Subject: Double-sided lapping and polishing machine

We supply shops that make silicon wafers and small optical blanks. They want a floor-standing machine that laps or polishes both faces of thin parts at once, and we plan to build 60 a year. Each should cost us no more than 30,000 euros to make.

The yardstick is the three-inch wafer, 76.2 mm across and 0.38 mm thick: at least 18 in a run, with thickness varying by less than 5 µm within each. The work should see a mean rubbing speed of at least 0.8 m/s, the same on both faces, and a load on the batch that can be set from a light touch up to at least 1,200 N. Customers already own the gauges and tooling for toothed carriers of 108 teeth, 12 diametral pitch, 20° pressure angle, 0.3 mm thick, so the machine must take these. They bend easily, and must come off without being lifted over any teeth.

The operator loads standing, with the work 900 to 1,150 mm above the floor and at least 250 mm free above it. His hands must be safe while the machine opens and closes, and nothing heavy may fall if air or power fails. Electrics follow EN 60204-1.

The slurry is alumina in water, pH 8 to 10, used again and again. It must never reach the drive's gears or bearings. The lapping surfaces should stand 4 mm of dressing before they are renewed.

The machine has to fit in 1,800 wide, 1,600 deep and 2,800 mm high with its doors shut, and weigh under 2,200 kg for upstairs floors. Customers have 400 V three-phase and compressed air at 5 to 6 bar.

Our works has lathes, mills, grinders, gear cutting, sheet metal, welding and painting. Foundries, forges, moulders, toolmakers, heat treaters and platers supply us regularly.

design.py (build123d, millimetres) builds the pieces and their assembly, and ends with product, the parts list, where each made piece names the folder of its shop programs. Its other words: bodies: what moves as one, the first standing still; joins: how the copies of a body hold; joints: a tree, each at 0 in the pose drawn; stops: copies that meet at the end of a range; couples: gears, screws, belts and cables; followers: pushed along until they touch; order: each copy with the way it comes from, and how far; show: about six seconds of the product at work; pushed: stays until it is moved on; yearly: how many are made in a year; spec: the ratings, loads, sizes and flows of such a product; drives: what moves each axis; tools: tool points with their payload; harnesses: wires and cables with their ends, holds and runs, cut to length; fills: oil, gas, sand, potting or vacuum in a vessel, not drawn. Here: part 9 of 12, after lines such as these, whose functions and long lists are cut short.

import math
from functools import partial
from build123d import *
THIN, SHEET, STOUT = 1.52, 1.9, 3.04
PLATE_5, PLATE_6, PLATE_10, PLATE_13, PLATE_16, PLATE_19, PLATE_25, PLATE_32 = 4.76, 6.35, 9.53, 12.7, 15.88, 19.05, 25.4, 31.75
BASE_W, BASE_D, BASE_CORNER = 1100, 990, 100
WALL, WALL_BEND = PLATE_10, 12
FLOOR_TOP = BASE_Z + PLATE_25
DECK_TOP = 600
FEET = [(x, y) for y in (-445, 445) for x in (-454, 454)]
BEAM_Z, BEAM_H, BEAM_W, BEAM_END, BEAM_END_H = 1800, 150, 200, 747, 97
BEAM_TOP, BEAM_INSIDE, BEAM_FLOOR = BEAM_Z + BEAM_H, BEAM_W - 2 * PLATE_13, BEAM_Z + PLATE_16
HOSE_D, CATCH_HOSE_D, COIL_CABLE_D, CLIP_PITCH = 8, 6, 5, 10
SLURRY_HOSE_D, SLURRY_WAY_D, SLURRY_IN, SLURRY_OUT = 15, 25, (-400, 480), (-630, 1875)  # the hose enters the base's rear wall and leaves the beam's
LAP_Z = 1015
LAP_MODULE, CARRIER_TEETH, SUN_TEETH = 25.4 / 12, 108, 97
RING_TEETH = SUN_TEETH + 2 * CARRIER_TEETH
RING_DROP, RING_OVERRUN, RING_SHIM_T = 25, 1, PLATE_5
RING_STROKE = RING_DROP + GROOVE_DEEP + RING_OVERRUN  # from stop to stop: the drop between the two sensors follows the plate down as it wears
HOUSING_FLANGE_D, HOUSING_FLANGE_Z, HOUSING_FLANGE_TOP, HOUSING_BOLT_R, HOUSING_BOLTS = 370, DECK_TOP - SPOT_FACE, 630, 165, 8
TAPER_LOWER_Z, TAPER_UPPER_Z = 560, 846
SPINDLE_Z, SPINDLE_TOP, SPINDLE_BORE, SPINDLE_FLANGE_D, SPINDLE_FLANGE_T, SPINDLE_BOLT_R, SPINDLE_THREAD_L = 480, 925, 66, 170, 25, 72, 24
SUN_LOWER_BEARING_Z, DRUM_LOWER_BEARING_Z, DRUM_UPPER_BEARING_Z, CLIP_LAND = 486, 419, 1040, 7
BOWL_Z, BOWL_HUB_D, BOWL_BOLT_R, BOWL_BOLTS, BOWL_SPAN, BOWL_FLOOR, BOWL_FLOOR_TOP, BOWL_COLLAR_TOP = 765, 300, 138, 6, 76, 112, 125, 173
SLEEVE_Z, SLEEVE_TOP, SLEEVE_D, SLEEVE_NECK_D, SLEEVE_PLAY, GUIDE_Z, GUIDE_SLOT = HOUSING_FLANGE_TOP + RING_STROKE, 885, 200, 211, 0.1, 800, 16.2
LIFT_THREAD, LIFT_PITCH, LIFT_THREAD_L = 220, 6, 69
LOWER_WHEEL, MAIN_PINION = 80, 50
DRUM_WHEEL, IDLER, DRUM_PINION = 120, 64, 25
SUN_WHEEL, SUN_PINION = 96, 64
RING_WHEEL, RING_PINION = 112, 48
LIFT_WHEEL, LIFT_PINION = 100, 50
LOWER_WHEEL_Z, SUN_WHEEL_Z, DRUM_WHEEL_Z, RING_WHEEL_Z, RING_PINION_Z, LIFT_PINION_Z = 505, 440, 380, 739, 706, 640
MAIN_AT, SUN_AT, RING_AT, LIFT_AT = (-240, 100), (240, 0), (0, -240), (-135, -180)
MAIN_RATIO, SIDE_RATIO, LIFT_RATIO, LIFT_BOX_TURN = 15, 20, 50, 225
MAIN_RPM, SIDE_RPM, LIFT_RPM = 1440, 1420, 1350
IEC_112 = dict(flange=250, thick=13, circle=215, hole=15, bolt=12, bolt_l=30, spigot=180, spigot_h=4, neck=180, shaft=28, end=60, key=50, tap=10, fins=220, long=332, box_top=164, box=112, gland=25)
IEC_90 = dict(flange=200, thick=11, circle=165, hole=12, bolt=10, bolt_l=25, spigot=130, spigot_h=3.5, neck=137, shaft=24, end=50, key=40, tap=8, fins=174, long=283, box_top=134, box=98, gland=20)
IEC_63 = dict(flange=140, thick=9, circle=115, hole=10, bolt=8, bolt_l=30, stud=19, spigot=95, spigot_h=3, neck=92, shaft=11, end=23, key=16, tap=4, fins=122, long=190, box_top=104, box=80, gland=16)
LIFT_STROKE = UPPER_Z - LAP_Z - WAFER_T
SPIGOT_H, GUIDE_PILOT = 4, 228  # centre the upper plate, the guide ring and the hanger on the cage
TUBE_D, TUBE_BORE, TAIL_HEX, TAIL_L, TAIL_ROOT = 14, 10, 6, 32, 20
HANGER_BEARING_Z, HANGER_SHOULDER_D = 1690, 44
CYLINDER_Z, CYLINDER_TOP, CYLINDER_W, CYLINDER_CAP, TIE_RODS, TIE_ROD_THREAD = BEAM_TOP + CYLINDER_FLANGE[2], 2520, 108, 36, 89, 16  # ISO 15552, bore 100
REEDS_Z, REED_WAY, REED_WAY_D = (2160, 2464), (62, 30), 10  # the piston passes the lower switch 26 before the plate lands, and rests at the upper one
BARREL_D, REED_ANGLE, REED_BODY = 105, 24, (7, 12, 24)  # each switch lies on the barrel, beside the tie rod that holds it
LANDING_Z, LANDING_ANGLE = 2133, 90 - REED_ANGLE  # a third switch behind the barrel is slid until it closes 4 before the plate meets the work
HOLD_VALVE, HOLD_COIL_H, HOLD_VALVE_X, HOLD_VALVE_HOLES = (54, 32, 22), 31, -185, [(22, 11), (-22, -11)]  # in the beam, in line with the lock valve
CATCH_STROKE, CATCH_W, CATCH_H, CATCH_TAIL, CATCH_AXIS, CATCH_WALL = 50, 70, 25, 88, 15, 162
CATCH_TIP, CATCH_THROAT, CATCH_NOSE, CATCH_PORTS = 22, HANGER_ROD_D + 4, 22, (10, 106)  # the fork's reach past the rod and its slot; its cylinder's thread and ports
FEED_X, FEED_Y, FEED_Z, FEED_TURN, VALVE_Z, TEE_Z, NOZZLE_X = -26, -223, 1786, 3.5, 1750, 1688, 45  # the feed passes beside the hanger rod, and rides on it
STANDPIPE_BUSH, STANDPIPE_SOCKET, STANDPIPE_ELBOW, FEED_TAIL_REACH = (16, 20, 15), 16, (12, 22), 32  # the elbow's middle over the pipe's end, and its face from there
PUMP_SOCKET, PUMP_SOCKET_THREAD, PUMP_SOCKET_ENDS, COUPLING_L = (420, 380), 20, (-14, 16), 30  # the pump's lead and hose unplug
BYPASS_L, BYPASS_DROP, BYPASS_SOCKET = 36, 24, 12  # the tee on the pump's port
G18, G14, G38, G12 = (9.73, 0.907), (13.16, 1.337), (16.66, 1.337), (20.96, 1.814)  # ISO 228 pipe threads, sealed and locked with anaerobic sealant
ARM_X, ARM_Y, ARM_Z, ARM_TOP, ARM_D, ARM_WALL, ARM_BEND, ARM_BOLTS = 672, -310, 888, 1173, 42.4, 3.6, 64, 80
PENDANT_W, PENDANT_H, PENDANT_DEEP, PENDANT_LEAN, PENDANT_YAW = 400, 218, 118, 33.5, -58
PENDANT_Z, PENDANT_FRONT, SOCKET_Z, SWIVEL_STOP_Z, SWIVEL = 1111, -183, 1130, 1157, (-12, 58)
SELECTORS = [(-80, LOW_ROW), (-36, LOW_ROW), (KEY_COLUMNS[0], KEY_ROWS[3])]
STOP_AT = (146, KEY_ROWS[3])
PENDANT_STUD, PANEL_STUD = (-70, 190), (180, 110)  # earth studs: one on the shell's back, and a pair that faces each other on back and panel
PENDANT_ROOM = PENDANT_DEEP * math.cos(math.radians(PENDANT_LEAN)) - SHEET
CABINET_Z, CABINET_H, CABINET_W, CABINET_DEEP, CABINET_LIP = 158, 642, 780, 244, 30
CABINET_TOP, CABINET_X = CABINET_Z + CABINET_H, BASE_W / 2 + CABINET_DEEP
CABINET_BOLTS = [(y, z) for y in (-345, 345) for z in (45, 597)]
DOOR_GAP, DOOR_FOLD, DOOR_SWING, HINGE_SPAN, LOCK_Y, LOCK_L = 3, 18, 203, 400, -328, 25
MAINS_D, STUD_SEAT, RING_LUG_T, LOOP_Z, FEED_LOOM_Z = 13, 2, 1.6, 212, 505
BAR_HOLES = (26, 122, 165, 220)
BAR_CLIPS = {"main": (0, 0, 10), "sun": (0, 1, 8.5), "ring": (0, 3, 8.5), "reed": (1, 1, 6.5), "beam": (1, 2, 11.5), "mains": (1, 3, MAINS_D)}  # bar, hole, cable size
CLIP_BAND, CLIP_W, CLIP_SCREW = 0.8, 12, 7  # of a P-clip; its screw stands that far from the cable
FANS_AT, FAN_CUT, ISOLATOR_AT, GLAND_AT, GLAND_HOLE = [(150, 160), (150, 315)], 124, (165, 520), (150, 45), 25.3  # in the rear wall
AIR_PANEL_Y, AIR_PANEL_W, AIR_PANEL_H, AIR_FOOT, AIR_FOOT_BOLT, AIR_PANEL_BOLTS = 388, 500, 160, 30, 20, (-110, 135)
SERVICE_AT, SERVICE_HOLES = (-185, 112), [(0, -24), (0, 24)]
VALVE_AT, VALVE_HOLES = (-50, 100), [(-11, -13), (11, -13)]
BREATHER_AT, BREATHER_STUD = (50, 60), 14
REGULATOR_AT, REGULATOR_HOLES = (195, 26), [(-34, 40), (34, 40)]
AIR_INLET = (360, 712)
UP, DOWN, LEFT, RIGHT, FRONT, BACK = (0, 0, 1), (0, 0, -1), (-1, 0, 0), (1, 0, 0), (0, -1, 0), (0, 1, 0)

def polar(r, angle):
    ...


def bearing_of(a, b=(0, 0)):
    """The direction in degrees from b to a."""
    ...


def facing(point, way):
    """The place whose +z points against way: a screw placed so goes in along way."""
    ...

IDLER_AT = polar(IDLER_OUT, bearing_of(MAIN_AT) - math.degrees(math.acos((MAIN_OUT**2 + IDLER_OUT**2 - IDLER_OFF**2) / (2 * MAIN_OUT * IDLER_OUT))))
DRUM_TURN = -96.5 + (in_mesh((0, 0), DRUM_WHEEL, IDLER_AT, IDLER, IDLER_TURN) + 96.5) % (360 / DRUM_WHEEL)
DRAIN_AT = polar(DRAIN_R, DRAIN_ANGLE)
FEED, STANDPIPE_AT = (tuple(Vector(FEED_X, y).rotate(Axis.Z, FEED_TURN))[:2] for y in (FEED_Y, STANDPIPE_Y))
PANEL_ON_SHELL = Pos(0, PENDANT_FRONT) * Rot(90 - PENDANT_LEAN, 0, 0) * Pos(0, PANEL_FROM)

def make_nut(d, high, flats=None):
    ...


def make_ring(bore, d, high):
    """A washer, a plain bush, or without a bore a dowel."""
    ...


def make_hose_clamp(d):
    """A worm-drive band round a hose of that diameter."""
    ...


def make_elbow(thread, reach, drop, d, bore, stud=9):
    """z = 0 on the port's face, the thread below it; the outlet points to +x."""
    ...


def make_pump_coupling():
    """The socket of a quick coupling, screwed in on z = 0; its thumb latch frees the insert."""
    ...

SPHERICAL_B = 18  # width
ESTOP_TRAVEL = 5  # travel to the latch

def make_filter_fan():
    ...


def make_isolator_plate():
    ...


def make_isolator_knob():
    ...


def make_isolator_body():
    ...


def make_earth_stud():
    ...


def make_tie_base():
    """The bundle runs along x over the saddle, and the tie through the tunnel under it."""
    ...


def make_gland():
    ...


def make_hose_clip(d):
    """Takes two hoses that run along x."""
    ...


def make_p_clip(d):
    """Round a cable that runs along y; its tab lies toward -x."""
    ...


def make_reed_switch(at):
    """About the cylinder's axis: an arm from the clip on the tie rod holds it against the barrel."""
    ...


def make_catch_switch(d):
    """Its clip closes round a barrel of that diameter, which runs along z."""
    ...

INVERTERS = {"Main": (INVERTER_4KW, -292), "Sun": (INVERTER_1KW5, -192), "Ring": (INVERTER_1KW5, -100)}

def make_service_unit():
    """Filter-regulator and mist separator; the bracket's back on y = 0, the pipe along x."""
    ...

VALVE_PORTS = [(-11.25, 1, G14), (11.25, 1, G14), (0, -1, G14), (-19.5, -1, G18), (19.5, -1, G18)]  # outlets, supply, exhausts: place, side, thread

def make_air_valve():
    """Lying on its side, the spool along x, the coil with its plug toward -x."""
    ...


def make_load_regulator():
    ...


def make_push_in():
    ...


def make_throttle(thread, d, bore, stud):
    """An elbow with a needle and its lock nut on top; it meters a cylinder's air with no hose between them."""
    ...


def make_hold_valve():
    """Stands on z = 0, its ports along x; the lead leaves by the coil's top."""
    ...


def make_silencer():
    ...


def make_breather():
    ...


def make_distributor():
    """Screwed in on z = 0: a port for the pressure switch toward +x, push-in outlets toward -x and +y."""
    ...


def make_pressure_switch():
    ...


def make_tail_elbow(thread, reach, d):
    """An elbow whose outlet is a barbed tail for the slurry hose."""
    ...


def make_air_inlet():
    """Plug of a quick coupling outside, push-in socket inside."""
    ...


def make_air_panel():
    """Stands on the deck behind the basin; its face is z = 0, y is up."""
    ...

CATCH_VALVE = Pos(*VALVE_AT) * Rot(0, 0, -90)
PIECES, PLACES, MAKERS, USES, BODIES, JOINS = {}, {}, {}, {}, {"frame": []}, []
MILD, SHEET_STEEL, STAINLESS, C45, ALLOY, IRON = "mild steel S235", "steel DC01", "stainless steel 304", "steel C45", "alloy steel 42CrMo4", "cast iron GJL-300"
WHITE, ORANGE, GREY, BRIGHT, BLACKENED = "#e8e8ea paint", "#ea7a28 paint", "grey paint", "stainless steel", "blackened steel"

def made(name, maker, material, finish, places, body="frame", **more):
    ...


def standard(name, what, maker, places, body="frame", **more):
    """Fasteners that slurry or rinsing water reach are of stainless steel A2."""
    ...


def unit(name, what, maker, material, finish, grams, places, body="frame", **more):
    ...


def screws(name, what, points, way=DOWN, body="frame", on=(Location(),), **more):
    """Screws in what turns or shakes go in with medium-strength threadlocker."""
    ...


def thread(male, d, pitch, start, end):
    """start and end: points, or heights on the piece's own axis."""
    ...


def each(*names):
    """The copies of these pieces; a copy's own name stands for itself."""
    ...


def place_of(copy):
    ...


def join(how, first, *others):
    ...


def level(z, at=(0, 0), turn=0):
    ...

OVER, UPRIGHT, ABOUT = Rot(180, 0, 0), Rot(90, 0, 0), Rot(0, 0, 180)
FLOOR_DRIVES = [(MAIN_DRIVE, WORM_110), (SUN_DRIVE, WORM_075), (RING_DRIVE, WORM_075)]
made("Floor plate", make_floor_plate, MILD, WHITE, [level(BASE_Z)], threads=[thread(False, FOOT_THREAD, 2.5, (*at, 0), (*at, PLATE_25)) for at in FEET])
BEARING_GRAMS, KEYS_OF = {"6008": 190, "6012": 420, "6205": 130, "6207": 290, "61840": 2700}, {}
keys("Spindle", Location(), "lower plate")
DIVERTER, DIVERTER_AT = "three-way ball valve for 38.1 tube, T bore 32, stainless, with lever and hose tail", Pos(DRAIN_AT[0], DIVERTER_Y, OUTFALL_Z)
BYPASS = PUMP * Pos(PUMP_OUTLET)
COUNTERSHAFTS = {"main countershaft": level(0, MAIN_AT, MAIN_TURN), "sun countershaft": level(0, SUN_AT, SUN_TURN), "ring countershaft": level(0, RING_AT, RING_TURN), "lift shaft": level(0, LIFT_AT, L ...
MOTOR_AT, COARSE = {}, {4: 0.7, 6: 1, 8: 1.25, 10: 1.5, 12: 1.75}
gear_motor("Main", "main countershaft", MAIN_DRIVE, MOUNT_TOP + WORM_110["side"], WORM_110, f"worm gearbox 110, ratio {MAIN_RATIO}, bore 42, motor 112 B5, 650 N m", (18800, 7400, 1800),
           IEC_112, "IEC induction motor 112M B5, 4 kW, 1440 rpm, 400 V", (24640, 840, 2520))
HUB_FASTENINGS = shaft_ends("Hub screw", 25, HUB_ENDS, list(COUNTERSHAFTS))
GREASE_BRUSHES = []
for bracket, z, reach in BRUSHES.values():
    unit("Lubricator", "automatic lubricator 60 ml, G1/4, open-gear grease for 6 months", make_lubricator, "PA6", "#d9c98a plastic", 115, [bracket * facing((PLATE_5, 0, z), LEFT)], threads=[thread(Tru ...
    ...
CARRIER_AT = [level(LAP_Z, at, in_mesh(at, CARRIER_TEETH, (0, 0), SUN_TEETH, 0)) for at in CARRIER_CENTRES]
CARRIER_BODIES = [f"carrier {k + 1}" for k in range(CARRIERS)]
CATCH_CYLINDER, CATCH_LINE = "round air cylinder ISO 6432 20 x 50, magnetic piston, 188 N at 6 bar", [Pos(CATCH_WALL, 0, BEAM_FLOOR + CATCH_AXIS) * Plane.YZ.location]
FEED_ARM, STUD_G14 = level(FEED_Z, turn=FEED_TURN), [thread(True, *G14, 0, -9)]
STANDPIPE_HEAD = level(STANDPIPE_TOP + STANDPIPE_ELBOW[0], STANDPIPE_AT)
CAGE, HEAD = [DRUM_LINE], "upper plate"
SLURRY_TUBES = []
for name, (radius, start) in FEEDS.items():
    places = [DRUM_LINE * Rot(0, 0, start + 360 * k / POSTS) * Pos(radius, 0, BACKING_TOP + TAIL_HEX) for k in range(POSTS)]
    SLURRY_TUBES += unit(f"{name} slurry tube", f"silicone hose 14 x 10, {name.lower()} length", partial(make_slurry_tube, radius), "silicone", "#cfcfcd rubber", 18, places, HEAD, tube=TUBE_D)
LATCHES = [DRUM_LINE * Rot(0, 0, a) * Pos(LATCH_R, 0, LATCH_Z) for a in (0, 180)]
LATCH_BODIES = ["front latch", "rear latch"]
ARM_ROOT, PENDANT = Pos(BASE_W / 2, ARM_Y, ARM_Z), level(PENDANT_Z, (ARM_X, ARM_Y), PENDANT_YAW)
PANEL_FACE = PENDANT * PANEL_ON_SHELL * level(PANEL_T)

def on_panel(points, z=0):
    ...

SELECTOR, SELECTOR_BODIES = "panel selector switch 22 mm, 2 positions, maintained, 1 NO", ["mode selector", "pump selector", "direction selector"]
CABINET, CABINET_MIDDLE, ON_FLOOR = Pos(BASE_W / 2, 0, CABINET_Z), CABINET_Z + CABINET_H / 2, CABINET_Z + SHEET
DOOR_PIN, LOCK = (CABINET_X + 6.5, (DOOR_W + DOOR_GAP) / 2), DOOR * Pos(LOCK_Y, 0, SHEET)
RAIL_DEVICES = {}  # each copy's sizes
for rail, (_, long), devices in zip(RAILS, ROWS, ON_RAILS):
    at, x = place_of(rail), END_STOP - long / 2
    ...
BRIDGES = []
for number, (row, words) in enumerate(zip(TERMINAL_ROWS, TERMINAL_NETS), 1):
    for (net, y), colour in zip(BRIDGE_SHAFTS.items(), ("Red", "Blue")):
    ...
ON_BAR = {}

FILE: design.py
for name, (bar, hole, d) in BAR_CLIPS.items():
    at = PLACES["Cable bar"][bar] * Pos(BAR_HOLES[hole], 0, PLATE_5)
    ON_BAR[name] = unit(f"P-clip {d}", f"steel P-clip for a cable of {d}, hole M4", partial(make_p_clip, d), MILD, "zinc steel", 4, [at * Pos(d / 2 + CLIP_SCREW, 0)])[0]
    screws("P-clip screw", "ISO7380 M4x8", [(0, 0, 2 * CLIP_BAND)], on=[at])


def on_cabinet_rear(at, z=0):
    return [CABINET * Pos(at[0], CABINET_W / 2, at[1]) * ABOUT * UPRIGHT * level(z)]


ISOLATOR = "main switch 32 A, 3-pole with earth terminal, lockable, 22 mm hole"
unit("Isolator plate", ISOLATOR, make_isolator_plate, "ABS", "yellow plastic", 30, on_cabinet_rear(ISOLATOR_AT), threads=[thread(True, 22, 1.5, 0, -16)])
unit("Isolator knob", ISOLATOR, make_isolator_knob, "PA6", "red plastic", 20, on_cabinet_rear(ISOLATOR_AT), "isolator")
unit("Isolator body", ISOLATOR, make_isolator_body, "PA6", "black plastic", 170, on_cabinet_rear(ISOLATOR_AT, -SHEET), threads=[thread(False, 22, 1.5, 0, -18)])
unit("Filter fan", "snap-in filter fan 150 x 150, 55 m3/h, 24 V 5 W", make_filter_fan, "abs v0", "light grey plastic", 600, [on_cabinet_rear(at)[0] for at in FANS_AT])
join("snap", "Filter fan", "Cabinet wall")
unit("Mains gland", "cable gland M25 x 1.5 for 11 to 17 mm, with lock nut", make_gland, "PA6", "grey plastic", 18, on_cabinet_rear(GLAND_AT), threads=[thread(True, 25, 1.5, 0, -9)])
unit("Mains gland nut", "gland lock nut M25 x 1.5", partial(make_nut, 25, 6, 32), "PA6", "grey plastic", 3, on_cabinet_rear(GLAND_AT, -SHEET - 6), threads=[thread(False, 25, 1.5, 0, 6)])
EARTH_STUDS = [facing((640, 330, ON_FLOOR), DOWN), facing((480, 90, FLOOR_TOP), DOWN), facing((CABINET_X - SHEET, 280, 310), RIGHT),  # one wire to a stud, EN 60204-1
               PENDANT * PANEL_ON_SHELL * Pos(*PENDANT_STUD, -PENDANT_ROOM), facing((668, 305, ON_FLOOR), DOWN), PENDANT * PANEL_ON_SHELL * Pos(*PANEL_STUD, -PENDANT_ROOM)]
EARTH_BODIES, EARTH_THREAD = ["frame", "frame", "cabinet door", "pendant", "frame", "pendant"], [thread(True, 6, 1, STUD_SEAT, 14)]
for stud, seat in zip(unit("Earth stud", "weld stud M6 x 12 with earthing flange", make_earth_stud, MILD, "copper", 4.7, EARTH_STUDS, EARTH_BODIES, threads=EARTH_THREAD),
                      ("Cabinet floor", "Floor plate", "Cabinet door", "Pendant shell", "Cabinet floor", "Pendant shell")):
    join("weld", stud, seat)
unit("Panel stud", "aluminium weld stud M6 x 12 with earthing flange", make_earth_stud, "aluminium", "aluminium", 1.6, [PENDANT * PANEL_ON_SHELL * Pos(*PANEL_STUD) * OVER], "pendant", threads=EARTH_THREAD)
join("weld", "Panel stud", "Pendant panel")  # by capacitor discharge, which leaves the face unmarked
standard("Earth nut", "ISO4032 M6", partial(make_nut, 6, 5.2, 10), [at * level(STUD_SEAT + RING_LUG_T) for at in EARTH_STUDS + PLACES["Panel stud"]], [*EARTH_BODIES, "pendant"])

# ---------------------------------------------------------------- air set
AIR = Pos(0, AIR_PANEL_Y, DECK_TOP) * ABOUT * UPRIGHT
VALVE_THREADS = [thread(False, *size, (x, 17.5 * side, 11), (x, 7.5 * side, 11)) for x, side, size in VALVE_PORTS]
made("Air panel", make_air_panel, MILD, "zinc steel", [AIR])
screws("Air panel screw", "ISO4762 M6x16", [(x, PLATE_5, AIR_FOOT_BOLT) for x in AIR_PANEL_BOLTS], FRONT, on=[AIR])
unit("Air service unit", "air service unit G1/4, filter-regulator and 0.3 micron mist separator, 450 L/min", make_service_unit, "aluminium, zinc and pc", "grey", 400, [AIR * Pos(*SERVICE_AT) * Rot(-90, 0, 0)],
     threads=[thread(False, *G14, (47 * s, -30, 0), (39 * s, -30, 0)) for s in (-1, 1)])
unit("Catch valve", "air valve 5/2, spring return, G1/4, coil 24 V 3 W", make_air_valve, "aluminium", "aluminium", 230, [AIR * CATCH_VALVE], threads=VALVE_THREADS)
unit("Load regulator", "proportional pressure regulator 0 to 6 bar, relieving, G1/4, 0 to 10 V with pressure output, 24 V 3 W", make_load_regulator, "aluminium", "light grey paint", 350, [AIR * Pos(*REGULATOR_AT)],
     threads=[thread(False, *G14, (25 * s, 0, 27), (15 * s, 0, 27)) for s in (-1, 1)])
screws("Valve screw", "ISO4762 M4x30", VALVE_HOLES, on=[AIR * CATCH_VALVE * level(22)])
screws("Air unit screw", "ISO7380 M5x10", SERVICE_HOLES, on=[AIR * level(4, SERVICE_AT)])
screws("Air unit screw", "ISO7380 M5x10", REGULATOR_HOLES, on=[AIR * level(2, REGULATOR_AT)])
VALVE_OUTLETS = [Plane((x, 17.5, 11), (1, 0, 1), BACK).location for x, _, _ in VALVE_PORTS[:2]]
ROD_ELBOW = AIR * Pos(*REGULATOR_AT) * Plane((25, 0, 27), BACK, RIGHT).location
SUPPLY_ELBOW = AIR * CATCH_VALVE * Plane((0, -17.5, 11), UP, FRONT).location
unit("Air set elbow", "push-in elbow G1/4, tube 8", partial(make_elbow, G14[0], 14, 16, 15, 7), "PA6", "black plastic", 18, [ROD_ELBOW, SUPPLY_ELBOW], threads=STUD_G14)
unit("Breather elbow", "bulkhead push-in elbow G1/4, tube 8", partial(make_elbow, G14[0], 14, 16, 17, 7, BREATHER_STUD), "brass", "nickel", 30, [AIR * Pos(*BREATHER_AT)], threads=[thread(True, *G14, 0, -BREATHER_STUD)])
unit("Breather", "sintered bronze breather filter G1/4, female", make_breather, "sintered bronze", "bronze", 28, [AIR * level(-PLATE_5, BREATHER_AT) * OVER], threads=[thread(False, *G14, 0, 11)])
unit("Air set fitting", "straight push-in fitting G1/4, tube 8", make_push_in, "brass", "nickel", 22, [AIR * Pos(*REGULATOR_AT) * facing((-25, 0, 27), RIGHT)], threads=STUD_G14)
unit("Silencer", "sintered bronze air silencer G1/8", make_silencer, "sintered bronze", "bronze", 10, [AIR * CATCH_VALVE * facing((x, -17.5, 11), BACK) for x, _, _ in VALVE_PORTS[3:]], threads=[thread(True, *G18, 0, -6)])
DISTRIBUTOR = AIR * Pos(*SERVICE_AT) * Plane((47, 0, 30), BACK, RIGHT).location
unit("Air distributor", "air distributor G1/4, two push-in outlets 8, port G1/8", make_distributor, "aluminium", "aluminium", 36, [DISTRIBUTOR], threads=[*STUD_G14, thread(False, *G18, (10, 0, 19), (4, 0, 19))])
unit("Pressure switch", "pressure switch G1/8, 1 to 10 bar, 1 NO, 24 V, with lead", make_pressure_switch, "brass and pa6", "black plastic", 70, [DISTRIBUTOR * facing((10, 0, 19), LEFT)], threads=[thread(True, *G18, 0, -5)])
unit("Air set fitting", "straight push-in fitting G1/4, tube 8", make_push_in, "brass", "nickel", 22, [AIR * Pos(*SERVICE_AT) * facing((-47, 0, 30), RIGHT)], threads=STUD_G14)
unit("Catch valve elbow", "push-in elbow G1/4, tube 6", partial(make_elbow, G14[0], 14, 16, 13, 5), "PA6", "black plastic", 14, [AIR * CATCH_VALVE * at for at in VALVE_OUTLETS], threads=STUD_G14)
unit("Catch throttle", "elbow one-way flow control G1/8, meter-out, with lock nut, push-in 6", partial(make_throttle, G18[0], 13, 5, 6), "brass", "nickel", 22,
     [CATCH_LINE[0] * Plane((0, 13.5, z), (-1, 0, -2), BACK).location for z in CATCH_PORTS],
     threads=[thread(True, *G18, 0, -6)])
unit("Air inlet", "bulkhead air coupling plug G1/2, push-in 8", make_air_inlet, "brass", "nickel", 90, [facing((AIR_INLET[0], BASE_D / 2, AIR_INLET[1]), FRONT)], threads=[thread(True, *G12, 0, -12)])
HOLD = Pos(HOLD_VALVE_X, 0, BEAM_FLOOR)
HOLD_PORTS = [Vector(s * HOLD_VALVE[0] / 2, 0, HOLD_VALVE[2] / 2) for s in (-1, 1)]
unit("Hold valve", "2/2 solenoid valve G1/4, direct acting, tight both ways, normally closed, with poppet switch, 24 V 5 W", make_hold_valve, "brass and pa6", "brass", 360, [HOLD],
     threads=[thread(False, *G14, port, port + 10 * Vector(way)) for port, way in zip(HOLD_PORTS, (RIGHT, LEFT))])
screws("Hold valve screw", "ISO4762 M4x30", HOLD_VALVE_HOLES, on=[HOLD * level(HOLD_VALVE[2])])
unit("Hold valve fitting", "straight push-in fitting G1/4, tube 8", make_push_in, "brass", "nickel", 22, [HOLD * facing(HOLD_PORTS[0], RIGHT)], threads=STUD_G14)
unit("Hold valve elbow", "push-in elbow G1/4, tube 8", partial(make_elbow, G14[0], 14, 16, 15, 7), "PA6", "black plastic", 18, [HOLD * Plane(HOLD_PORTS[1], UP, RIGHT).location], threads=STUD_G14)
for name, d, places in (("Catch hose clip", CATCH_HOSE_D, [Pos(20, -BEAM_INSIDE / 2, BEAM_Z + BEAM_H / 2) * ABOUT * UPRIGHT, level(DECK_TOP, (-385, 325), 45)]), ("Lift hose clip", HOSE_D, [level(DECK_TOP, (-360, 300), 45)])):
    unit(name, f"self-adhesive clip for two hoses of {d}", partial(make_hose_clip, d), "PA6", "white plastic", 3, places)
join("glue", "Beam front", "Catch hose clip-1")
join("glue", "Deck", "Catch hose clip-2", "Lift hose clip")
unit("Reed switch", "reed switch with tie-rod clip, 24 V 0.1 A", partial(make_reed_switch, REED_ANGLE), "PA6", "#d8d8d8 plastic", 5, [level(z) for z in REEDS_Z])
join("snap", "Reed switch", "Cylinder tie rod-4")
unit("Landing switch", "two-channel safety reed switch with tie-rod clip, 24 V 0.1 A", partial(make_reed_switch, LANDING_ANGLE), "PA6", "#d8d8d8 plastic", 6, [level(LANDING_Z)])
join("snap", "Landing switch", "Cylinder tie rod-4")
unit("Catch switch", "reed switch with barrel clip, 24 V 0.1 A", partial(make_catch_switch, 27), "PA6", "#d8d8d8 plastic", 5, [CATCH_LINE[0] * level(z, turn=turn) * OVER for z, turn in ((36, 70), (80, 50))])
join("snap", "Catch switch", "Catch cylinder")

# ---------------------------------------------------------------- what holds hoses and cables

IN_WALL, IN_BACK = BASE_W / 2 - WALL, BASE_D / 2 - WALL
TIE_BASES = {  # the piece that it sticks on, where, the face's normal, the way of the bundle
    "beacon": ("Beam front", (-380, -BEAM_INSIDE / 2, 1912), BACK, RIGHT),
    "beam middle": ("Beam front", (0, -BEAM_INSIDE / 2, 1912), BACK, RIGHT),
    "catch": ("Beam bottom", (345, 18, BEAM_FLOOR), UP, RIGHT),
    "beam right": ("Beam bottom", (470, 0, BEAM_FLOOR), UP, RIGHT),
    "cabinet top": ("Cabinet roof", (715, 130, CABINET_TOP - SHEET), DOWN, BACK),
    "cabinet floor": ("Cabinet floor", (735, 190, ON_FLOOR), UP, FRONT),
    "valves": ("Rear shell", (-60, IN_BACK, 875), FRONT, RIGHT),
    "air set": ("Rear shell", (230, IN_BACK, 875), FRONT, RIGHT),
    "right rear": ("Rear shell", (IN_WALL, 300, 800), LEFT, FRONT),
    "right front": ("Front shell", (IN_WALL, -110, 700), LEFT, FRONT),
    "air set low": ("Front shell", (IN_WALL, -205, 400), LEFT, DOWN),
    "air set floor": ("Cabinet floor", (715, -40, ON_FLOOR), UP, BACK),
    "arm": ("Front shell", (IN_WALL, -300, 730), LEFT, DOWN),
    "pendant low": ("Front shell", (IN_WALL, -290, 400), LEFT, DOWN),
    "pendant floor": ("Cabinet floor", (680, -170, ON_FLOOR), UP, BACK),
    "pump": ("Rear shell", (IN_WALL, 330, 330), LEFT, FRONT),
    "pump floor": ("Cabinet floor", (640, -62, ON_FLOOR), UP, FRONT),
    "reed beam": ("Beam bottom", (440, 45, BEAM_FLOOR), UP, RIGHT),
    "reed floor": ("Cabinet floor", (660, 122, ON_FLOOR), UP, LEFT),
    "sensor floor": ("Cabinet floor", (750, -40, ON_FLOOR), UP, (-1, 4, 0)),
    "main far": ("Floor plate", (-400, -170, FLOOR_TOP), UP, RIGHT),
    "main middle": ("Floor plate", (-30, -58, FLOOR_TOP), UP, RIGHT),
    "main near": ("Floor plate", (300, -125, FLOOR_TOP), UP, RIGHT),
    "sun": ("Floor plate", (450, 150, FLOOR_TOP), UP, FRONT),
    "ring": ("Floor plate", (425, -260, FLOOR_TOP), UP, BACK),
    "lift far": ("Floor plate", (-160, -185, FLOOR_TOP), UP, (1, 2, 0)),
    "lift middle": ("Floor plate", (0, -92, FLOOR_TOP), UP, RIGHT),
    "lift near": ("Floor plate", (300, -165, FLOOR_TOP), UP, RIGHT),
    "slurry left": ("Rear shell", (-IN_WALL, 230, 480), RIGHT, FRONT),
    "slurry beam": ("Beam rear", (-400, BEAM_W / 2, SLURRY_OUT[1] + 15), BACK, RIGHT),
}
for seat, at, normal, way in TIE_BASES.values():
    join("glue", seat, *unit("Tie base", "self-adhesive cable tie base 28 x 28", make_tie_base, "PA6", "white plastic", 2.3, [Plane(at, way, normal).location]))
QUICK_COUPLING, PUMP_PORT = "quick coupling G1/2 with shut-off, elbow insert for 10 mm bore, polypropylene", BYPASS * Plane((0, BYPASS_L, 0), (-1, 0, 0.5), BACK).location
HOSE_TAILS = {"Pump tail-1": 16, "Feed tail-1": FEED_TAIL_REACH}
unit("Pump coupling", QUICK_COUPLING, make_pump_coupling, "PP", "grey plastic", 20, [PUMP_PORT], threads=[thread(True, *G12, 0, -9)])
unit("Pump tail", QUICK_COUPLING, partial(make_tail_elbow, 16, HOSE_TAILS["Pump tail-1"], 20), "PP", "grey plastic", 14, [PUMP_PORT * level(COUPLING_L)])
unit("Feed tail", "long elbow hose tail G1/4 for 10 mm bore, stainless", partial(make_tail_elbow, G14[0], FEED_TAIL_REACH, 16), STAINLESS, BRIGHT, 80,
     [STANDPIPE_HEAD * Plane((0, STANDPIPE_ELBOW[1], 0), DOWN, BACK).location], "lift", threads=STUD_G14)
for (tail, reach), body in zip(HOSE_TAILS.items(), ("frame", "lift")):  # the slurry hose's two ends, each clamped over its barbs
    root = place_of(tail) * Plane((TAIL_ROOT, 0, reach), BACK, RIGHT).location
    end = unit("Slurry hose end", f"end of the braided silicone hose {SLURRY_HOSE_D} x {TUBE_BORE}", partial(make_ring, TUBE_BORE, SLURRY_HOSE_D, TAIL_L), "silicone", "#cfcfcd rubber", 4, [root], body, tube=SLURRY_HOSE_D)[0]
    join("press", end, tail)
    join("clamp", *unit("Slurry hose clamp", "worm-drive hose clamp 10 to 16, DIN 3017, stainless", partial(make_hose_clamp, SLURRY_HOSE_D), STAINLESS, BRIGHT, 13, [root * level(TAIL_L / 2)], body), end)


def tie_bases(*seats):
    return ", ".join(f"Tie base-{k + 1}" for k, (seat, *_) in enumerate(TIE_BASES.values()) if seat in seats)


# ================================================================ what moves


def heading(place, way=UP):
    """A direction of that place, in the machine's frame."""
    return [round(v, 6) + 0.0 for v in (place * Pos(*way)).position - place.position]


def hinge(name, at, axis=UP, on="frame", **more):
    return {"name": name, "type": "hinge", "on": on, "moves": name, "at": list(at), "axis": list(axis), **more}


def slide(name, at, axis, span, on="frame", **more):
    return {**hinge(name, at, axis, on), "type": "slide", "range": list(span), **more}


def geared(follows, drive, ratio, *between, **more):
    return {"follows": follows, "drive": drive, "ratio": ratio, "between": each(*between), **more}


def driven(joint, motor, rated, peak, speed, **more):
    return {"joint": joint, "by": each(f"{motor} motor", f"{motor} motor shaft"), "rated": rated, "peak": peak, "speed": speed, "brake": False, **more}


NUT_TURN = 360 * RING_STROKE / LIFT_PITCH
JOINTS = [
    hinge("lower plate", (0, 0, TAPER_UPPER_Z)),
    hinge("sun", (0, 0, SPINDLE_TOP)),
    hinge("drum", (0, 0, DRUM_UPPER_BEARING_Z)),
    slide("ring lift", (0, 0, GUIDE_Z), UP, (-RING_STROKE, 0)),
    hinge("ring", (0, 0, BOWL_Z), on="ring lift"),
    slide("catch", (CATCH_TAIL, 0, BEAM_FLOOR + CATCH_AXIS), RIGHT, (0, CATCH_STROKE)),
    slide("lift", (0, 0, CYLINDER_Z), UP, (-LIFT_STROKE, 0), after={"catch": CATCH_STROKE}),  # it ends on the work, with 70 of the cylinder's stroke to spare
    hinge(HEAD, (0, 0, HANGER_BEARING_Z + SPHERICAL_B / 2), on="lift"),  # the bearing also tilts 1.5 degrees, so that the plate lies flat
    *(hinge(name, at.position, heading(at, BACK), HEAD, range=[0, 180], holds_by="hand") for name, at in zip(LATCH_BODIES, LATCHES)),
    hinge("orbit", (0, 0, LAP_Z), on="sun", after={"lift nut": NUT_TURN}, lifts_off=True),
    *(hinge(name, at.position, on="orbit", lifts_off=True) for name, at in zip(CARRIER_BODIES, CARRIER_AT)),
    *(hinge(name, (line * level(DECK_TOP)).position) for name, line in COUNTERSHAFTS.items()),
    *(hinge(f"{name.lower()} motor", at.position, heading(at)) for name, at in MOTOR_AT.items()),
    hinge("idler", (*IDLER_AT, DRUM_WHEEL_Z)),
    hinge("lift nut", (0, 0, HOUSING_FLANGE_TOP)),
    hinge("feed valve", (*FEED, VALVE_Z), BACK, "lift", range=[0, 90], holds_by=each("Feed valve", "Feed valve lever")),
    hinge("diverter", DIVERTER_AT.position, LEFT, range=[0, 90], holds_by=each("Diverter valve", "Diverter lever")),
    hinge("pendant", (ARM_X, ARM_Y, SWIVEL_STOP_Z), range=list(SWIVEL), holds_by=each("Swivel friction screw", "Pendant arm")),
    slide("emergency stop", on_panel([STOP_AT])[0].position, heading(PANEL_FACE, DOWN), (0, ESTOP_TRAVEL), "pendant", holds_by=each("Emergency stop body", "Emergency stop")),
    *(hinge(name, at.position, heading(at), "pendant", range=[-90, 0], holds_by=[f"Selector head-{k}", f"Selector knob-{k}"]) for k, name, at in zip((1, 2, 3), SELECTOR_BODIES, on_panel(SELECTORS))),
    hinge("cabinet door", (*DOOR_PIN, CABINET_MIDDLE), range=[0, DOOR_SWING], lifts_off=True, holds_by="hand"),
    hinge("isolator", on_cabinet_rear(ISOLATOR_AT)[0].position, BACK, range=[0, 90], holds_by=each("Isolator plate", "Isolator knob")),
    hinge("door lock", LOCK.position, RIGHT, "cabinet door", range=[-90, 0], holds_by=each("Lock body", "Lock cam")),
]

STOPS = [
    {"joint": joint, "at": at, "between": each(a, b)}
    for joint, at, a, b in (
        ("lift", 0, "Cylinder rod", "Cylinder end cap"),
        ("ring lift", 0, "Lift sleeve", "Guide screw-1"),
        ("ring lift", -RING_STROKE, "Lift sleeve", "Spindle housing"),
        *(("catch", at, "Catch cylinder rod", "Catch cylinder") for at in (0, CATCH_STROKE)),
        *(("pendant", at, "Swivel stop screw", "Pendant arm") for at in SWIVEL),
        *((name, at, f"Latch-{k + 1}", f"Latch bracket-{k + 1}") for k, name in enumerate(LATCH_BODIES) for at in (0, 180)),
        ("cabinet door", 0, "Cabinet door", "Door gasket"),
        ("cabinet door", DOOR_SWING, "Cabinet door", "Cabinet wall"),
    )
]

ORBIT_SHARE = RING_TEETH / (SUN_TEETH + RING_TEETH)
COUPLES = [
    geared("main countershaft", "lower plate", -LOWER_WHEEL / MAIN_PINION, "Main pinion", "Lower wheel"),
    geared("idler", "main countershaft", -DRUM_PINION / IDLER, "Idler", "Drum pinion"),
    geared("drum", "idler", -IDLER / DRUM_WHEEL, "Drum wheel", "Idler"),
    geared("sun countershaft", "sun", -SUN_WHEEL / SUN_PINION, "Sun pinion", "Sun wheel"),
    geared("ring countershaft", "ring", -RING_WHEEL / RING_PINION, "Ring pinion", "Ring wheel"),
    geared("ring lift", "lift nut", -LIFT_PITCH / 360, "Lift sleeve", "Lift nut"),
    geared("lift shaft", "lift nut", -LIFT_WHEEL / LIFT_PINION, "Lift pinion", "Lift nut"),
    *(geared(f"{name.lower()} motor", shaft, ratio, f"{name} gearbox worm", f"{name} gearbox output", unit=True)
      for name, shaft, ratio in zip(MOTOR_AT, COUNTERSHAFTS, (MAIN_RATIO, SIDE_RATIO, SIDE_RATIO, LIFT_RATIO))),
    *(geared(name, "orbit", SUN_TEETH / CARRIER_TEETH, carrier, "Sun gear", planet=True) for name, carrier in zip(CARRIER_BODIES, each("Carrier"))),
]

# Speeds in degrees a second: lower plate 60 rpm, upper plate 20 the other way, sun 47, ring 30.
LOWER_SPEED = 6 * MAIN_RPM / MAIN_RATIO * MAIN_PINION / LOWER_WHEEL
SUN_SPEED, RING_SPEED = (round(6 * SIDE_RPM / SIDE_RATIO * gear) for gear in (SUN_PINION / SUN_WHEEL, RING_PINION / RING_WHEEL))
NUT_TORQUE = 75  # 1.27 N m x 50 x 0.61 x 2 x 0.97; thread and thrust face take 42 N m to raise the ring's 130 kg, and 52 to start it
DRIVES = [
    driven("lower plate", "Main", 450, 680, LOWER_SPEED),  # 26.5 N m x 15 x 1.6 x 0.81, less the upper plate's share
    driven("sun", "Sun", 230, 310, SUN_SPEED),
    driven("ring", "Ring", 360, 480, RING_SPEED),
    driven("lift nut", "Lift", NUT_TORQUE, 100, 6 * LIFT_RPM / LIFT_RATIO * LIFT_PINION / LIFT_WHEEL),  # the thread locks itself
    {"joint": "lift", "by": each("Cylinder head", "Cylinder rod"), "rated": 3680, "peak": 4400, "speed": 60, "brake": True},  # at 5 and 6 bar; lock valve and catch
    {"joint": "catch", "by": each("Catch cylinder", "Catch cylinder rod"), "rated": 130, "peak": 158, "speed": 150, "brake": False},
]

SHOW_LOWER, SHOW_SUN, SHOW_RING = 540, 360, 125
SHOW = [
    {"move": {"catch": CATCH_STROKE}, "seconds": 0.4},
    {"move": {"lift": -LIFT_STROKE, "feed valve": 90}, "seconds": 1.5},
    {"move": {"lower plate": SHOW_LOWER, "sun": SHOW_SUN, "ring": SHOW_RING, "orbit": (SHOW_RING - SHOW_SUN) * ORBIT_SHARE}, "seconds": 3, "steady": True},
    {"move": {"lift": 0, "feed valve": 0}, "seconds": 1.5},
    {"move": {"catch": 0, "sun": SHOW_SUN + 120, "ring": SHOW_RING + 40, "orbit": (SHOW_RING - SHOW_SUN - 80) * ORBIT_SHARE}, "seconds": 1.2},
    {"move": {"lift nut": 360 * RING_DROP / LIFT_PITCH}, "seconds": 0.8},
]

# ================================================================ order of assembly


def put(names, way=None, travel=0, **more):
    """One step; names: pieces, copies or a group, with commas between."""
    return [{"put": each(*names.split(", ")), **({"from": list(way), "travel": travel} if way else {}), **more}]


def led(names, *moves):
    """A step along several straight moves, from its place outward."""
    return put(names, path=[list(move) for move in moves])


def along_own(names, travel=60, way=UP):
    """Steps in which each copy comes along a direction of its own, as a screw does."""
    steps = {}
    for copy in each(*names.split(", ")):
        steps.setdefault(tuple(heading(place_of(copy), way)), []).append(copy)
    return [{"put": group, "from": list(axis), "travel": travel} for axis, group in steps.items()]


def singly(names, travel=60, way=UP):
    return [{**step, "put": [copy]} for step in along_own(names, travel, way) for copy in step["put"]]


def through_deck(name):
    """Each copy comes down through the deck's open bore, and across to its place on the floor."""
    return sum((led(copy, (0, 0, 300), (-at.position.X, -at.position.Y, 0), (0, 0, 600)) for copy in each(name) for at in [place_of(copy)]), [])


def from_middle(names, off=12):
    """Each copy comes down the middle of the empty base, and across to that far off its place."""
    steps = []
    for copy in each(*names.split(", ")):
        at = place_of(copy)
        steps += led(copy, [off * v for v in heading(at)], (-at.position.X, -at.position.Y, 0), (0, 0, 900))
    return steps


def aside(name, *steps):
    return [{"group": name, "steps": sum(steps, [])}]


def rings(size, number=1):
    return f"Bearing {size} inner-{number}, Bearing {size} outer-{number}"


def keyed(shaft, which=slice(None)):
    return singly(", ".join(KEYS_OF[shaft][which]), 12, RIGHT)


def with_keys(shaft, travel, which=slice(None)):
    return aside(shaft.lower(), put(shaft), keyed(shaft, which)) + put(f"@{shaft.lower()}", UP, travel)


def drive_unit(name, motor, *more):
    on = put(f"{name} motor, {name} motor cowl, {name} motor shaft", heading(MOTOR_AT[name], DOWN), 100)
    steps = (along_own(f"{name} motor stud", 20), on, singly(f"{name} motor nut", 11)) if "stud" in motor else (on, singly(f"{name} motor bolt", motor["bolt_l"] + 1))
    return aside(f"{name.lower()} drive", put(f"{name} gearbox, {name} gearbox output, {name} gearbox worm"), *steps, *more)


PENDANT_OUT = heading(PANEL_FACE)
PENDANT_IN = heading(PANEL_FACE, DOWN)
STEPS = [
    # the base, welded and machined
    put("Floor plate"), put("Drive rail", UP, 60), put("Front shell", FRONT, 600), put("Deck", BACK, 600), put("Rear shell", BACK, 600), put("Top plate", UP, 60),
    put("Left cheek", LEFT, 60), put("Right cheek", RIGHT, 60), put("Column pad", UP, 60), put("Left bracket back", LEFT, 250), put("Right bracket back", RIGHT, 120),
    *(put(f"Foot base-{k + 1}, Foot stud-{k + 1}", DOWN, 100) for k in range(len(FEET))), through_deck("Foot nut"), put("Pump socket, Slurry grommet-1", BACK, 30),
    from_middle(f"Tie mount, Tie mount screw, {tie_bases('Front shell', 'Rear shell')}"),
    from_middle(f"Earth stud-2, Earth nut-2, {tie_bases('Floor plate')}", 60),
    aside("outlet", put("Outlet pipe"), put("Outlet flange", BACK, 90), put("Drain hose", UP, 40), put("Hose clamp", UP, 70)),
    led("@outlet", (0, -70, 0), (0, 0, -115), (-DRAIN_AT[0], 0, 0), (0, 600, 0)), along_own("Outlet screw", 30),
    # gear motors, through the front hatch
    drive_unit("Main", IEC_112, put("Main drive base", DOWN, 60), along_own("Main gearbox screw")), led("@main drive", (0, 0, 90), (260, 0, 0), (0, -900, 0)),
    drive_unit("Sun", IEC_90, put("Side drive base-1", DOWN, 60), along_own("Sun gearbox screw")), led("@sun drive", (0, 0, 15), (-160, 0, 0), (0, 0, 75), (0, -1000, 0)),
    drive_unit("Ring", IEC_90, put("Side drive base-2", DOWN, 60), along_own("Ring gearbox screw")), led("@ring drive", (0, 0, 90), (-130, 0, 0), (0, -600, 0)),
    through_deck("Base washer"), through_deck("Base screw"),
    *(led(name, (0, 0, 60), (300, -200, 0)) for name in ("Catch hose clip-2", "Lift hose clip")), put("Lift shaft bush", UP, 50), drive_unit("Lift", IEC_63, put("Lift spacer", UP, 40)), led("@lift drive", (0, 0, -5), (0, -450, 0)), along_own("Lift gearbox screw", 100),
    # the spindle, from the outside inward
    # Each cone is pressed by its own ring. A split plate of 5 under the flange presses the seal flush as the spindle sinks into its cup, and is drawn out sideways.
    aside("main shaft", put("Spindle"), put("Support dowel", UP, 40), put("Needle bearing", DOWN, 40), put("Spindle seal", DOWN, 430), put("Taper bearing cone", DOWN, 420)),
    aside("spindle", put("Spindle housing"), put("Taper bearing cup", UP, 80), put("Lower taper bearing cup", DOWN, 80), put("@main shaft", UP, 450),
          put("Lower taper bearing cone", DOWN, 140), keyed("Spindle"), put("Lower wheel seal", DOWN, 100), along_own("Grease plug, Grease nipple-1, Grease nipple-2, Grease nipple-3, Grease nipple-4", 20)),
    put("@spindle", UP, 600), along_own("Housing screw"),
    aside("main pinion", put("Main pinion"), along_own("Target screw")),
    *(led(name, (80, 0, 0), (0, 700, 0)) for name in ("Drum pinion", "Pinion spacer-1")), led("@main pinion", (0, 130, 0), (80, 0, 0), (0, 570, 0)), with_keys("Main countershaft", 900),
    led("Lower wheel", (0, 0, -82), (0, 800, 0)), led("Spindle nut", (0, 0, -40), (0, 700, 0)),
    led("Pinion spacer-2", (0, -150, 0), (0, 0, 100), (0, -500, 0)), led("Sun pinion", (30, 0, 0), (0, -250, 0), (-110, 0, 0), (0, -450, 0)), with_keys("Sun countershaft", 900),
    with_keys("Ring stub shaft", 900), led("Muff coupling", (0, 0, 50), (105, 0, 0), (0, 0, 40), (0, -400, 0)), with_keys("Ring countershaft", 900, slice(1)), along_own("Muff screw", 20),
    *(led(copy, (0, 0, -32), [160 * v for v in heading(at, FRONT)], (0, 0, up)) for ends in HUB_FASTENINGS for copy, (at, _), up in zip(ends, FLOOR_DRIVES, (120, 320, 120))),
    put("Flange bearing dowel", UP, 450), *(put(f"Flange bearing-{k}, Flange bearing ring-{k}, Flange bearing insert-{k}", UP, 450) for k in (1, 2, 3)), along_own("Flange bearing bolt"),
    aside("sun shaft", put("Sun shaft"), put(rings("6012"), DOWN, 500), put("Shaft circlip 60", DOWN, 500)), put("@sun shaft", UP, 650),

    led("Sun race seal", (0, 0, -60), (0, 700, 0)), keyed("Sun shaft", slice(2)), led("Sun wheel", (0, 0, -50), (0, 800, 0)), led("Shaft circlip 58", (0, 0, -50), (0, 700, 0)),
    aside("lift nut", put("Lift nut"), along_own("Grease nipple-5", 50)), put("@lift nut", UP, 400), along_own("Nut keeper", 40, RIGHT), along_own("Keeper screw"),
    put("Lift sleeve", UP, 400), put("Sleeve wiper", UP, 200), along_own("Guide screw"), put("Lift flag", LEFT, 30), along_own("Flag screw", 20),
    aside("ring sensors", put("Sensor stand"), put("Ring sensor", LEFT, 40), put("Sensor nut-1, Sensor nut-2", RIGHT, 20), put("Sensor nut-3, Sensor nut-4", LEFT, 60)), put("@ring sensors", UP, 450), along_own("Stand screw", 25),
    put("Revolution sensor", UP, 450), put("Sensor nut-5", UP, 450), along_own("Hatch interlock sensor", 70),
    *(led(f"Sensor nut-{k}", (0, -60 * side, 0), (0, 0, 30), (-40, 0, 0), (0, 150 * side, 0)) for k, side in ((6, -1), (7, 1))),
    with_keys("Lift shaft", 600), put("Lift shaft washer", DOWN, 70), along_own("Lift shaft screw", 70), put("Lift pinion", UP, 400), along_own("Lift pinion screw", 20),
    keyed("Ring countershaft", slice(1, 2)), put("Ring pinion", UP, 350), put("Pinion nut", UP, 40),
    put("Basin post", UP, 450), aside("basin", put("Basin floor"), put("Basin inner wall", UP, 40), put("Basin outer wall", UP, 60), put("Drain pipe", DOWN, 40),
                                      along_own("Basin lug", 30, RIGHT), along_own("Basin plug", 20)), put("@basin", UP, 650), along_own("Basin screw"),
    aside("bowl", put("Ring bowl"), put(rings("61840", 1), DOWN, 40), put(rings("61840", 2), UP, 200), put("Ring wheel", DOWN, 40), along_own("Ring wheel screw")), put("@bowl", UP, 350), put("Shaft circlip 200", UP, 200),
    put("Plate support", UP, 200), along_own("Support screw seal", 40), along_own("Support screw", 80), along_own("Jack cover seal", 30), along_own("Jack cover"), put("Drive pin", UP, 40),
    put("Sun shaft seal, V-ring-1", UP, 120), keyed("Sun shaft", slice(2, 3)), put("Drum shaft", UP, 800),
    aside("sun hub", put("Sun hub"), put(rings("6008"), UP, 100), put("Bore circlip 68", UP, 100), put("Drum shaft seal, V-ring-2", UP, 50)), put("@sun hub", UP, 200), along_own("Sun hub screw", 50), put("Seal sleeve", UP, 120),
    aside("idler", put("Idler"), put(rings("6205", 2), DOWN, 50), put(rings("6205", 1), DOWN, 50), put("Bore circlip 52", DOWN, 30), put("Idler stud", UP, 80), put("Bearing nut-1", DOWN, 30)),
    led("@idler", (0, 0, -SPIGOT_H - 0.5), (*polar(80, bearing_of(IDLER_AT, MAIN_AT)), 0), (0, 400, 0)), along_own("Idler stud screw"),
    *(led(name, (0, 0, -70), (0, 700, 0)) for name in (rings("6207"), "Drum spacer")),
    *(led(key, (*polar(40, DRUM_TURN + turn), 0), (60, 0, 0), (0, 600, 0)) for key, turn in zip(KEYS_OF["Drum shaft"], (0, 180))), keyed("Drum shaft", slice(2, 3)),
    led("Drum wheel", (0, 0, -41), (35, 150, 0), (0, 650, 0)), *(put(f"{name} washer-1", DOWN, 20) for name in ("End", "Spring")), along_own(each("End screw")[0], 40),
    along_own("Lubricator bracket", 300, RIGHT), along_own("Lubricator bracket screw", 25),
    *(led(copy, *([far * v for v in heading(place_of(copy), way)] for far, way in ((45, FRONT), (500, RIGHT)))) for copy in GREASE_BRUSHES), along_own("Lubricator", 300),
    aside("table", put("Table"), put("Table rim-1", UP, 60), put("Table rim-2", UP, 60), put("Table collar", UP, 80)), put("@table", UP, 350), along_own("Table screw seal", 30), along_own("Table screw", 30),
    put("Lower plate", UP, 300), along_own("Plate plug", 40), put("Ring shim", UP, 300), put("Ring gear", UP, 300), along_own("Ring gear screw", 40), put("Sun gear", UP, 300), along_own("Sun gear screw", 100),
    put("Carrier", UP, 80), put("Wafer, Monitor blank", UP, 80),
    aside("air set", put("Air panel"), put("Air service unit, Catch valve, Load regulator, Breather elbow", BACK, 60), put("Valve screw, Air unit screw", BACK, 90),
          singly("Silencer, Air set fitting, Air set elbow, Breather, Catch valve elbow, Air distributor, Pressure switch", 12)),
    put("@air set", BACK, 300), along_own("Air panel screw", 25), put("Air inlet", BACK, 40),
    # electrical cabinet
    aside("cabinet", put("Cabinet wall"), put("Cabinet floor", DOWN, 60), put("Door stop", UP, 700), put("Cabinet roof", UP, 60), put("Hinge pin half", RIGHT, 30),
          singly(f"Earth stud-1, Earth stud-5, Earth nut-1, Earth nut-5, {tie_bases('Cabinet floor', 'Cabinet roof')}", 45)),
    put("@cabinet", RIGHT, 300), *(led(copy, (30, 0, 0), (0, -y / 5, (CABINET_H / 2 - z) / 5), (300, 0, 0)) for copy, (y, z) in zip(each("Cabinet screw"), CABINET_BOLTS)),
    put("Way bush", RIGHT, 20), put("Roof grommet", DOWN, 50), put("Plate standoff", RIGHT, 30),
    aside("switchgear", put("Mounting plate"), *(put(f"{name} inverter sink, {name} inverter, {name} inverter fan", RIGHT, 30) for name in INVERTERS),
          put("Top-hat rail, Short top-hat rail, Upper duct, Middle duct, Lower duct, Riser duct", RIGHT, 170),
          put("Inverter screw, Rail screw, Duct screw", RIGHT, 170), singly(", ".join(RAIL_DEVICES), 170), *(put(name, RIGHT, 170) for name in ("Rail end stop", ", ".join(BRIDGES), "Board standoff", "Relay board", "Board screw"))),
    put("@switchgear", RIGHT, 300), put("Mounting plate screw", RIGHT, 300), *(put(name, RIGHT, 200) for name in ("Bar standoff", "Cable bar", "Bar screw", ", ".join(ON_BAR.values()), "P-clip screw")),
    put("Isolator plate, Isolator knob", BACK, 40), put("Mains gland", BACK, 90), *(led(name, (0, -55, 0), (0, 0, 30), (300, 0, 0)) for name in ("Isolator body", "Mains gland nut")),
    put("Row duct lid, Short duct lid, Riser duct lid", RIGHT, 300), put("Filter fan", BACK, 90), put("Door gasket", RIGHT, 60),
    aside("door", put("Cabinet door"), put("Hinge eye half", RIGHT, 30), put("Lock body", RIGHT, 40), put("Lock nut", LEFT, 40), put("Lock cam", LEFT, 40), singly("Earth stud-3, Earth nut-3"),
          put("Door filter frame, Door filter mat", LEFT, 40)),
    put("@door", UP, 30, turn={"at": [*DOOR_PIN, CABINET_MIDDLE], "axis": UP, "angle": 100}),
    # columns and beam
    put("Column foot dowel", UP, 40),
    *(aside(f"column {k}", put(f"Column-{k}"), put(f"Column flange-{2 * k - 1}", DOWN, 30), put(f"Column flange-{2 * k}", UP, 30)) + put(f"@column {k}", UP, 300) for k in (1, 2)), singly("Column foot screw"),
    aside("catch", put("Catch guide"), put("Catch cylinder, Catch cylinder rod", RIGHT, 120), put("Catch rod nut", LEFT, 80), put("Catch fork", LEFT, 80), put("Catch throttle", UP, 30), along_own("Catch switch", 40, RIGHT)),
    aside("cylinder", put("Cylinder head, Cylinder barrel, Cylinder tie rod, Cylinder end cap, Cylinder rod"), put("Cylinder flange", DOWN, 120), along_own("Cylinder screw"), put("Rod nut", DOWN, 60), put("Hanger rod", DOWN, 60)),
    aside("feed", put("Feed block"), put("Standpipe", UP, 30), put("Feed pipe", heading(FEED_ARM, FRONT), 30), put("Feed elbow", heading(FEED_ARM, FRONT), 30),
          put("Feed valve, Feed valve lever", DOWN, 30), put("Feed tee", DOWN, 30), along_own("Feed nozzle", 30)),
    aside("beam", put("Beam bottom"), put("Beam pad", UP, 60), put("Beam end", UP, 60), put("Beam front", FRONT, 60), put("Beam rear", BACK, 60), put("Beam top", UP, 60), put("Column head dowel, Standpipe bush", DOWN, 40)),
    put("@beam", UP, 100), singly("Column head screw"), put("Catch hose clip-1", BACK, 220),
    *(led(copy, [20 * v for v in heading(at)], (-at.position.X, 0, BEAM_Z + BEAM_H / 2 - at.position.Z), (0, 250, 0)) for copy in tie_bases("Beam front", "Beam bottom").split(", ") for at in [place_of(copy)]),
    led("@catch", (0, 0, 20), (0, 250, 0)), along_own("Catch screw"),
    aside("hold valve", put("Hold valve"), singly("Hold valve fitting, Hold valve elbow", 12)), led("@hold valve", (0, 0, 20), (0, 250, 0)), led("Hold valve screw", (0, 0, 70), (0, 250, 0)),
    put("@cylinder", UP, 320), along_own("Cylinder flange bolt"), put("Beam plug, Hose grommet, Cable grommet", UP, 30), put("Flow control", LEFT, 30), put("Lock valve, Lock valve coil", LEFT, 60), put("Lift throttle", LEFT, 30),
    put("Landing switch", BACK, 30), put("Reed switch", RIGHT, 30), put("Beacon base, Beacon lens", UP, 40), put("Name plate", FRONT, 20), put(f"Slurry grommet-2, {tie_bases('Beam rear')}", BACK, 30),
    put("@feed", DOWN, 580), along_own("Feed block screw", 20), put("Standpipe elbow", UP, 30), put("Feed tail", BACK, 30),
    put("Drum", UP, 200), *(put(f"{name} washer-2", UP, 130) for name in ("End", "Spring")), along_own(each("End screw")[1], 150), put("Drum plug", UP, 30),
    # the cage with the upper plate
    aside("hanger", put("Hanger housing"), put("Hanger rod seal", UP, 20)), put("@hanger", DOWN, 80),
    put("Hanger bearing outer, Hanger bearing inner", DOWN, 120), put("Bearing nut-2", DOWN, 100), put("Bearing retainer", DOWN, 100), along_own("Retainer screw, Grease nipple-6", 100),
    aside("latches", put("Guide ring"), put("Latch bracket", UP, 90), along_own("Latch bracket screw"), put("Latch", UP, 50), along_own("Latch pin", 100)),
    aside("cage", put("Upper plate"), put("Backing plate", UP, 40), along_own("Upper plate screw"), put("@latches", UP, 40), along_own("Guide ring screw", 90), along_own("Plate tail", 30), put("Cage post", UP, 100),
          put("Cage top", UP, 40), put("Slurry trough", UP, 60), put("Trough sleeve", UP, 30), along_own("Cage screw"), put("Trough tail", UP, 80), singly("Trough nut", 45), put(", ".join(SLURRY_TUBES), in_place="threaded")),

    led("@cage", (0, 0, -30), (0, -900, 0)), *(led(copy, (0, 0, 40), (3 * at.position.X, 3 * at.position.Y, 0), (0, math.copysign(400, at.position.Y), 0)) for copy, at in zip(each("Hanger screw"), PLACES["Hanger screw"])),
    # pendant and covers
    aside("arm", put("Pendant arm"), put("Arm flange", LEFT, 40)), put("@arm", RIGHT, 300), along_own("Arm screw", 25),
    aside("panel", put("Pendant panel"), singly("Panel stud, Earth nut-7", 30), put("Touch panel, Touch panel glass, Touch panel gasket", PENDANT_OUT, 60), singly("Touch panel clamp", 10, BACK),
          *(put(f"Button barrel-{k + 1}, {cap}", PENDANT_OUT, 40) for k, cap in enumerate(each("Green button", "Red button"))),
          *(put(f"Selector head-{k}, Selector knob-{k}", PENDANT_OUT, 40) for k in (1, 2, 3)),
          put("Emergency stop body, Emergency stop", PENDANT_OUT, 40), put("Button nut, Selector nut, Emergency stop nut", PENDANT_IN, 60),
          put("Button contacts, Selector contacts, Emergency stop contacts", PENDANT_IN, 60)),
    aside("pendant", put("Pendant shell"), led("Panel nut", heading(PANEL_FACE, DOWN), heading(PANEL_FACE, (PENDANT_W + 20, 0, 0))),
          put("Pendant socket", DOWN, 150), singly("Earth stud-4, Earth stud-6, Earth nut-4, Earth nut-6", 30), put("Pendant cheek-1", heading(PENDANT, LEFT), 30), put("Pendant cheek-2", heading(PENDANT, RIGHT), 30)),
    put("@pendant", UP, 80), along_own("Swivel stop screw, Swivel friction screw", 20), put("@panel", PENDANT_OUT, 80), along_own("Panel screw", 20),
    put("Beam cover", BACK, 30), along_own("Beam cover screw", 20), along_own("Hatch panel", 40), along_own("Hatch pull", 40), along_own("Hatch screw, Blanking screw", 20),
    # the slurry tank, behind the base
    put("Diverter valve, Diverter lever", BACK, 40), aside("shelf", put("Tank shelf"), put("Tank stop", UP, 30)), put("@shelf", BACK, 40), along_own("Shelf screw", 25),
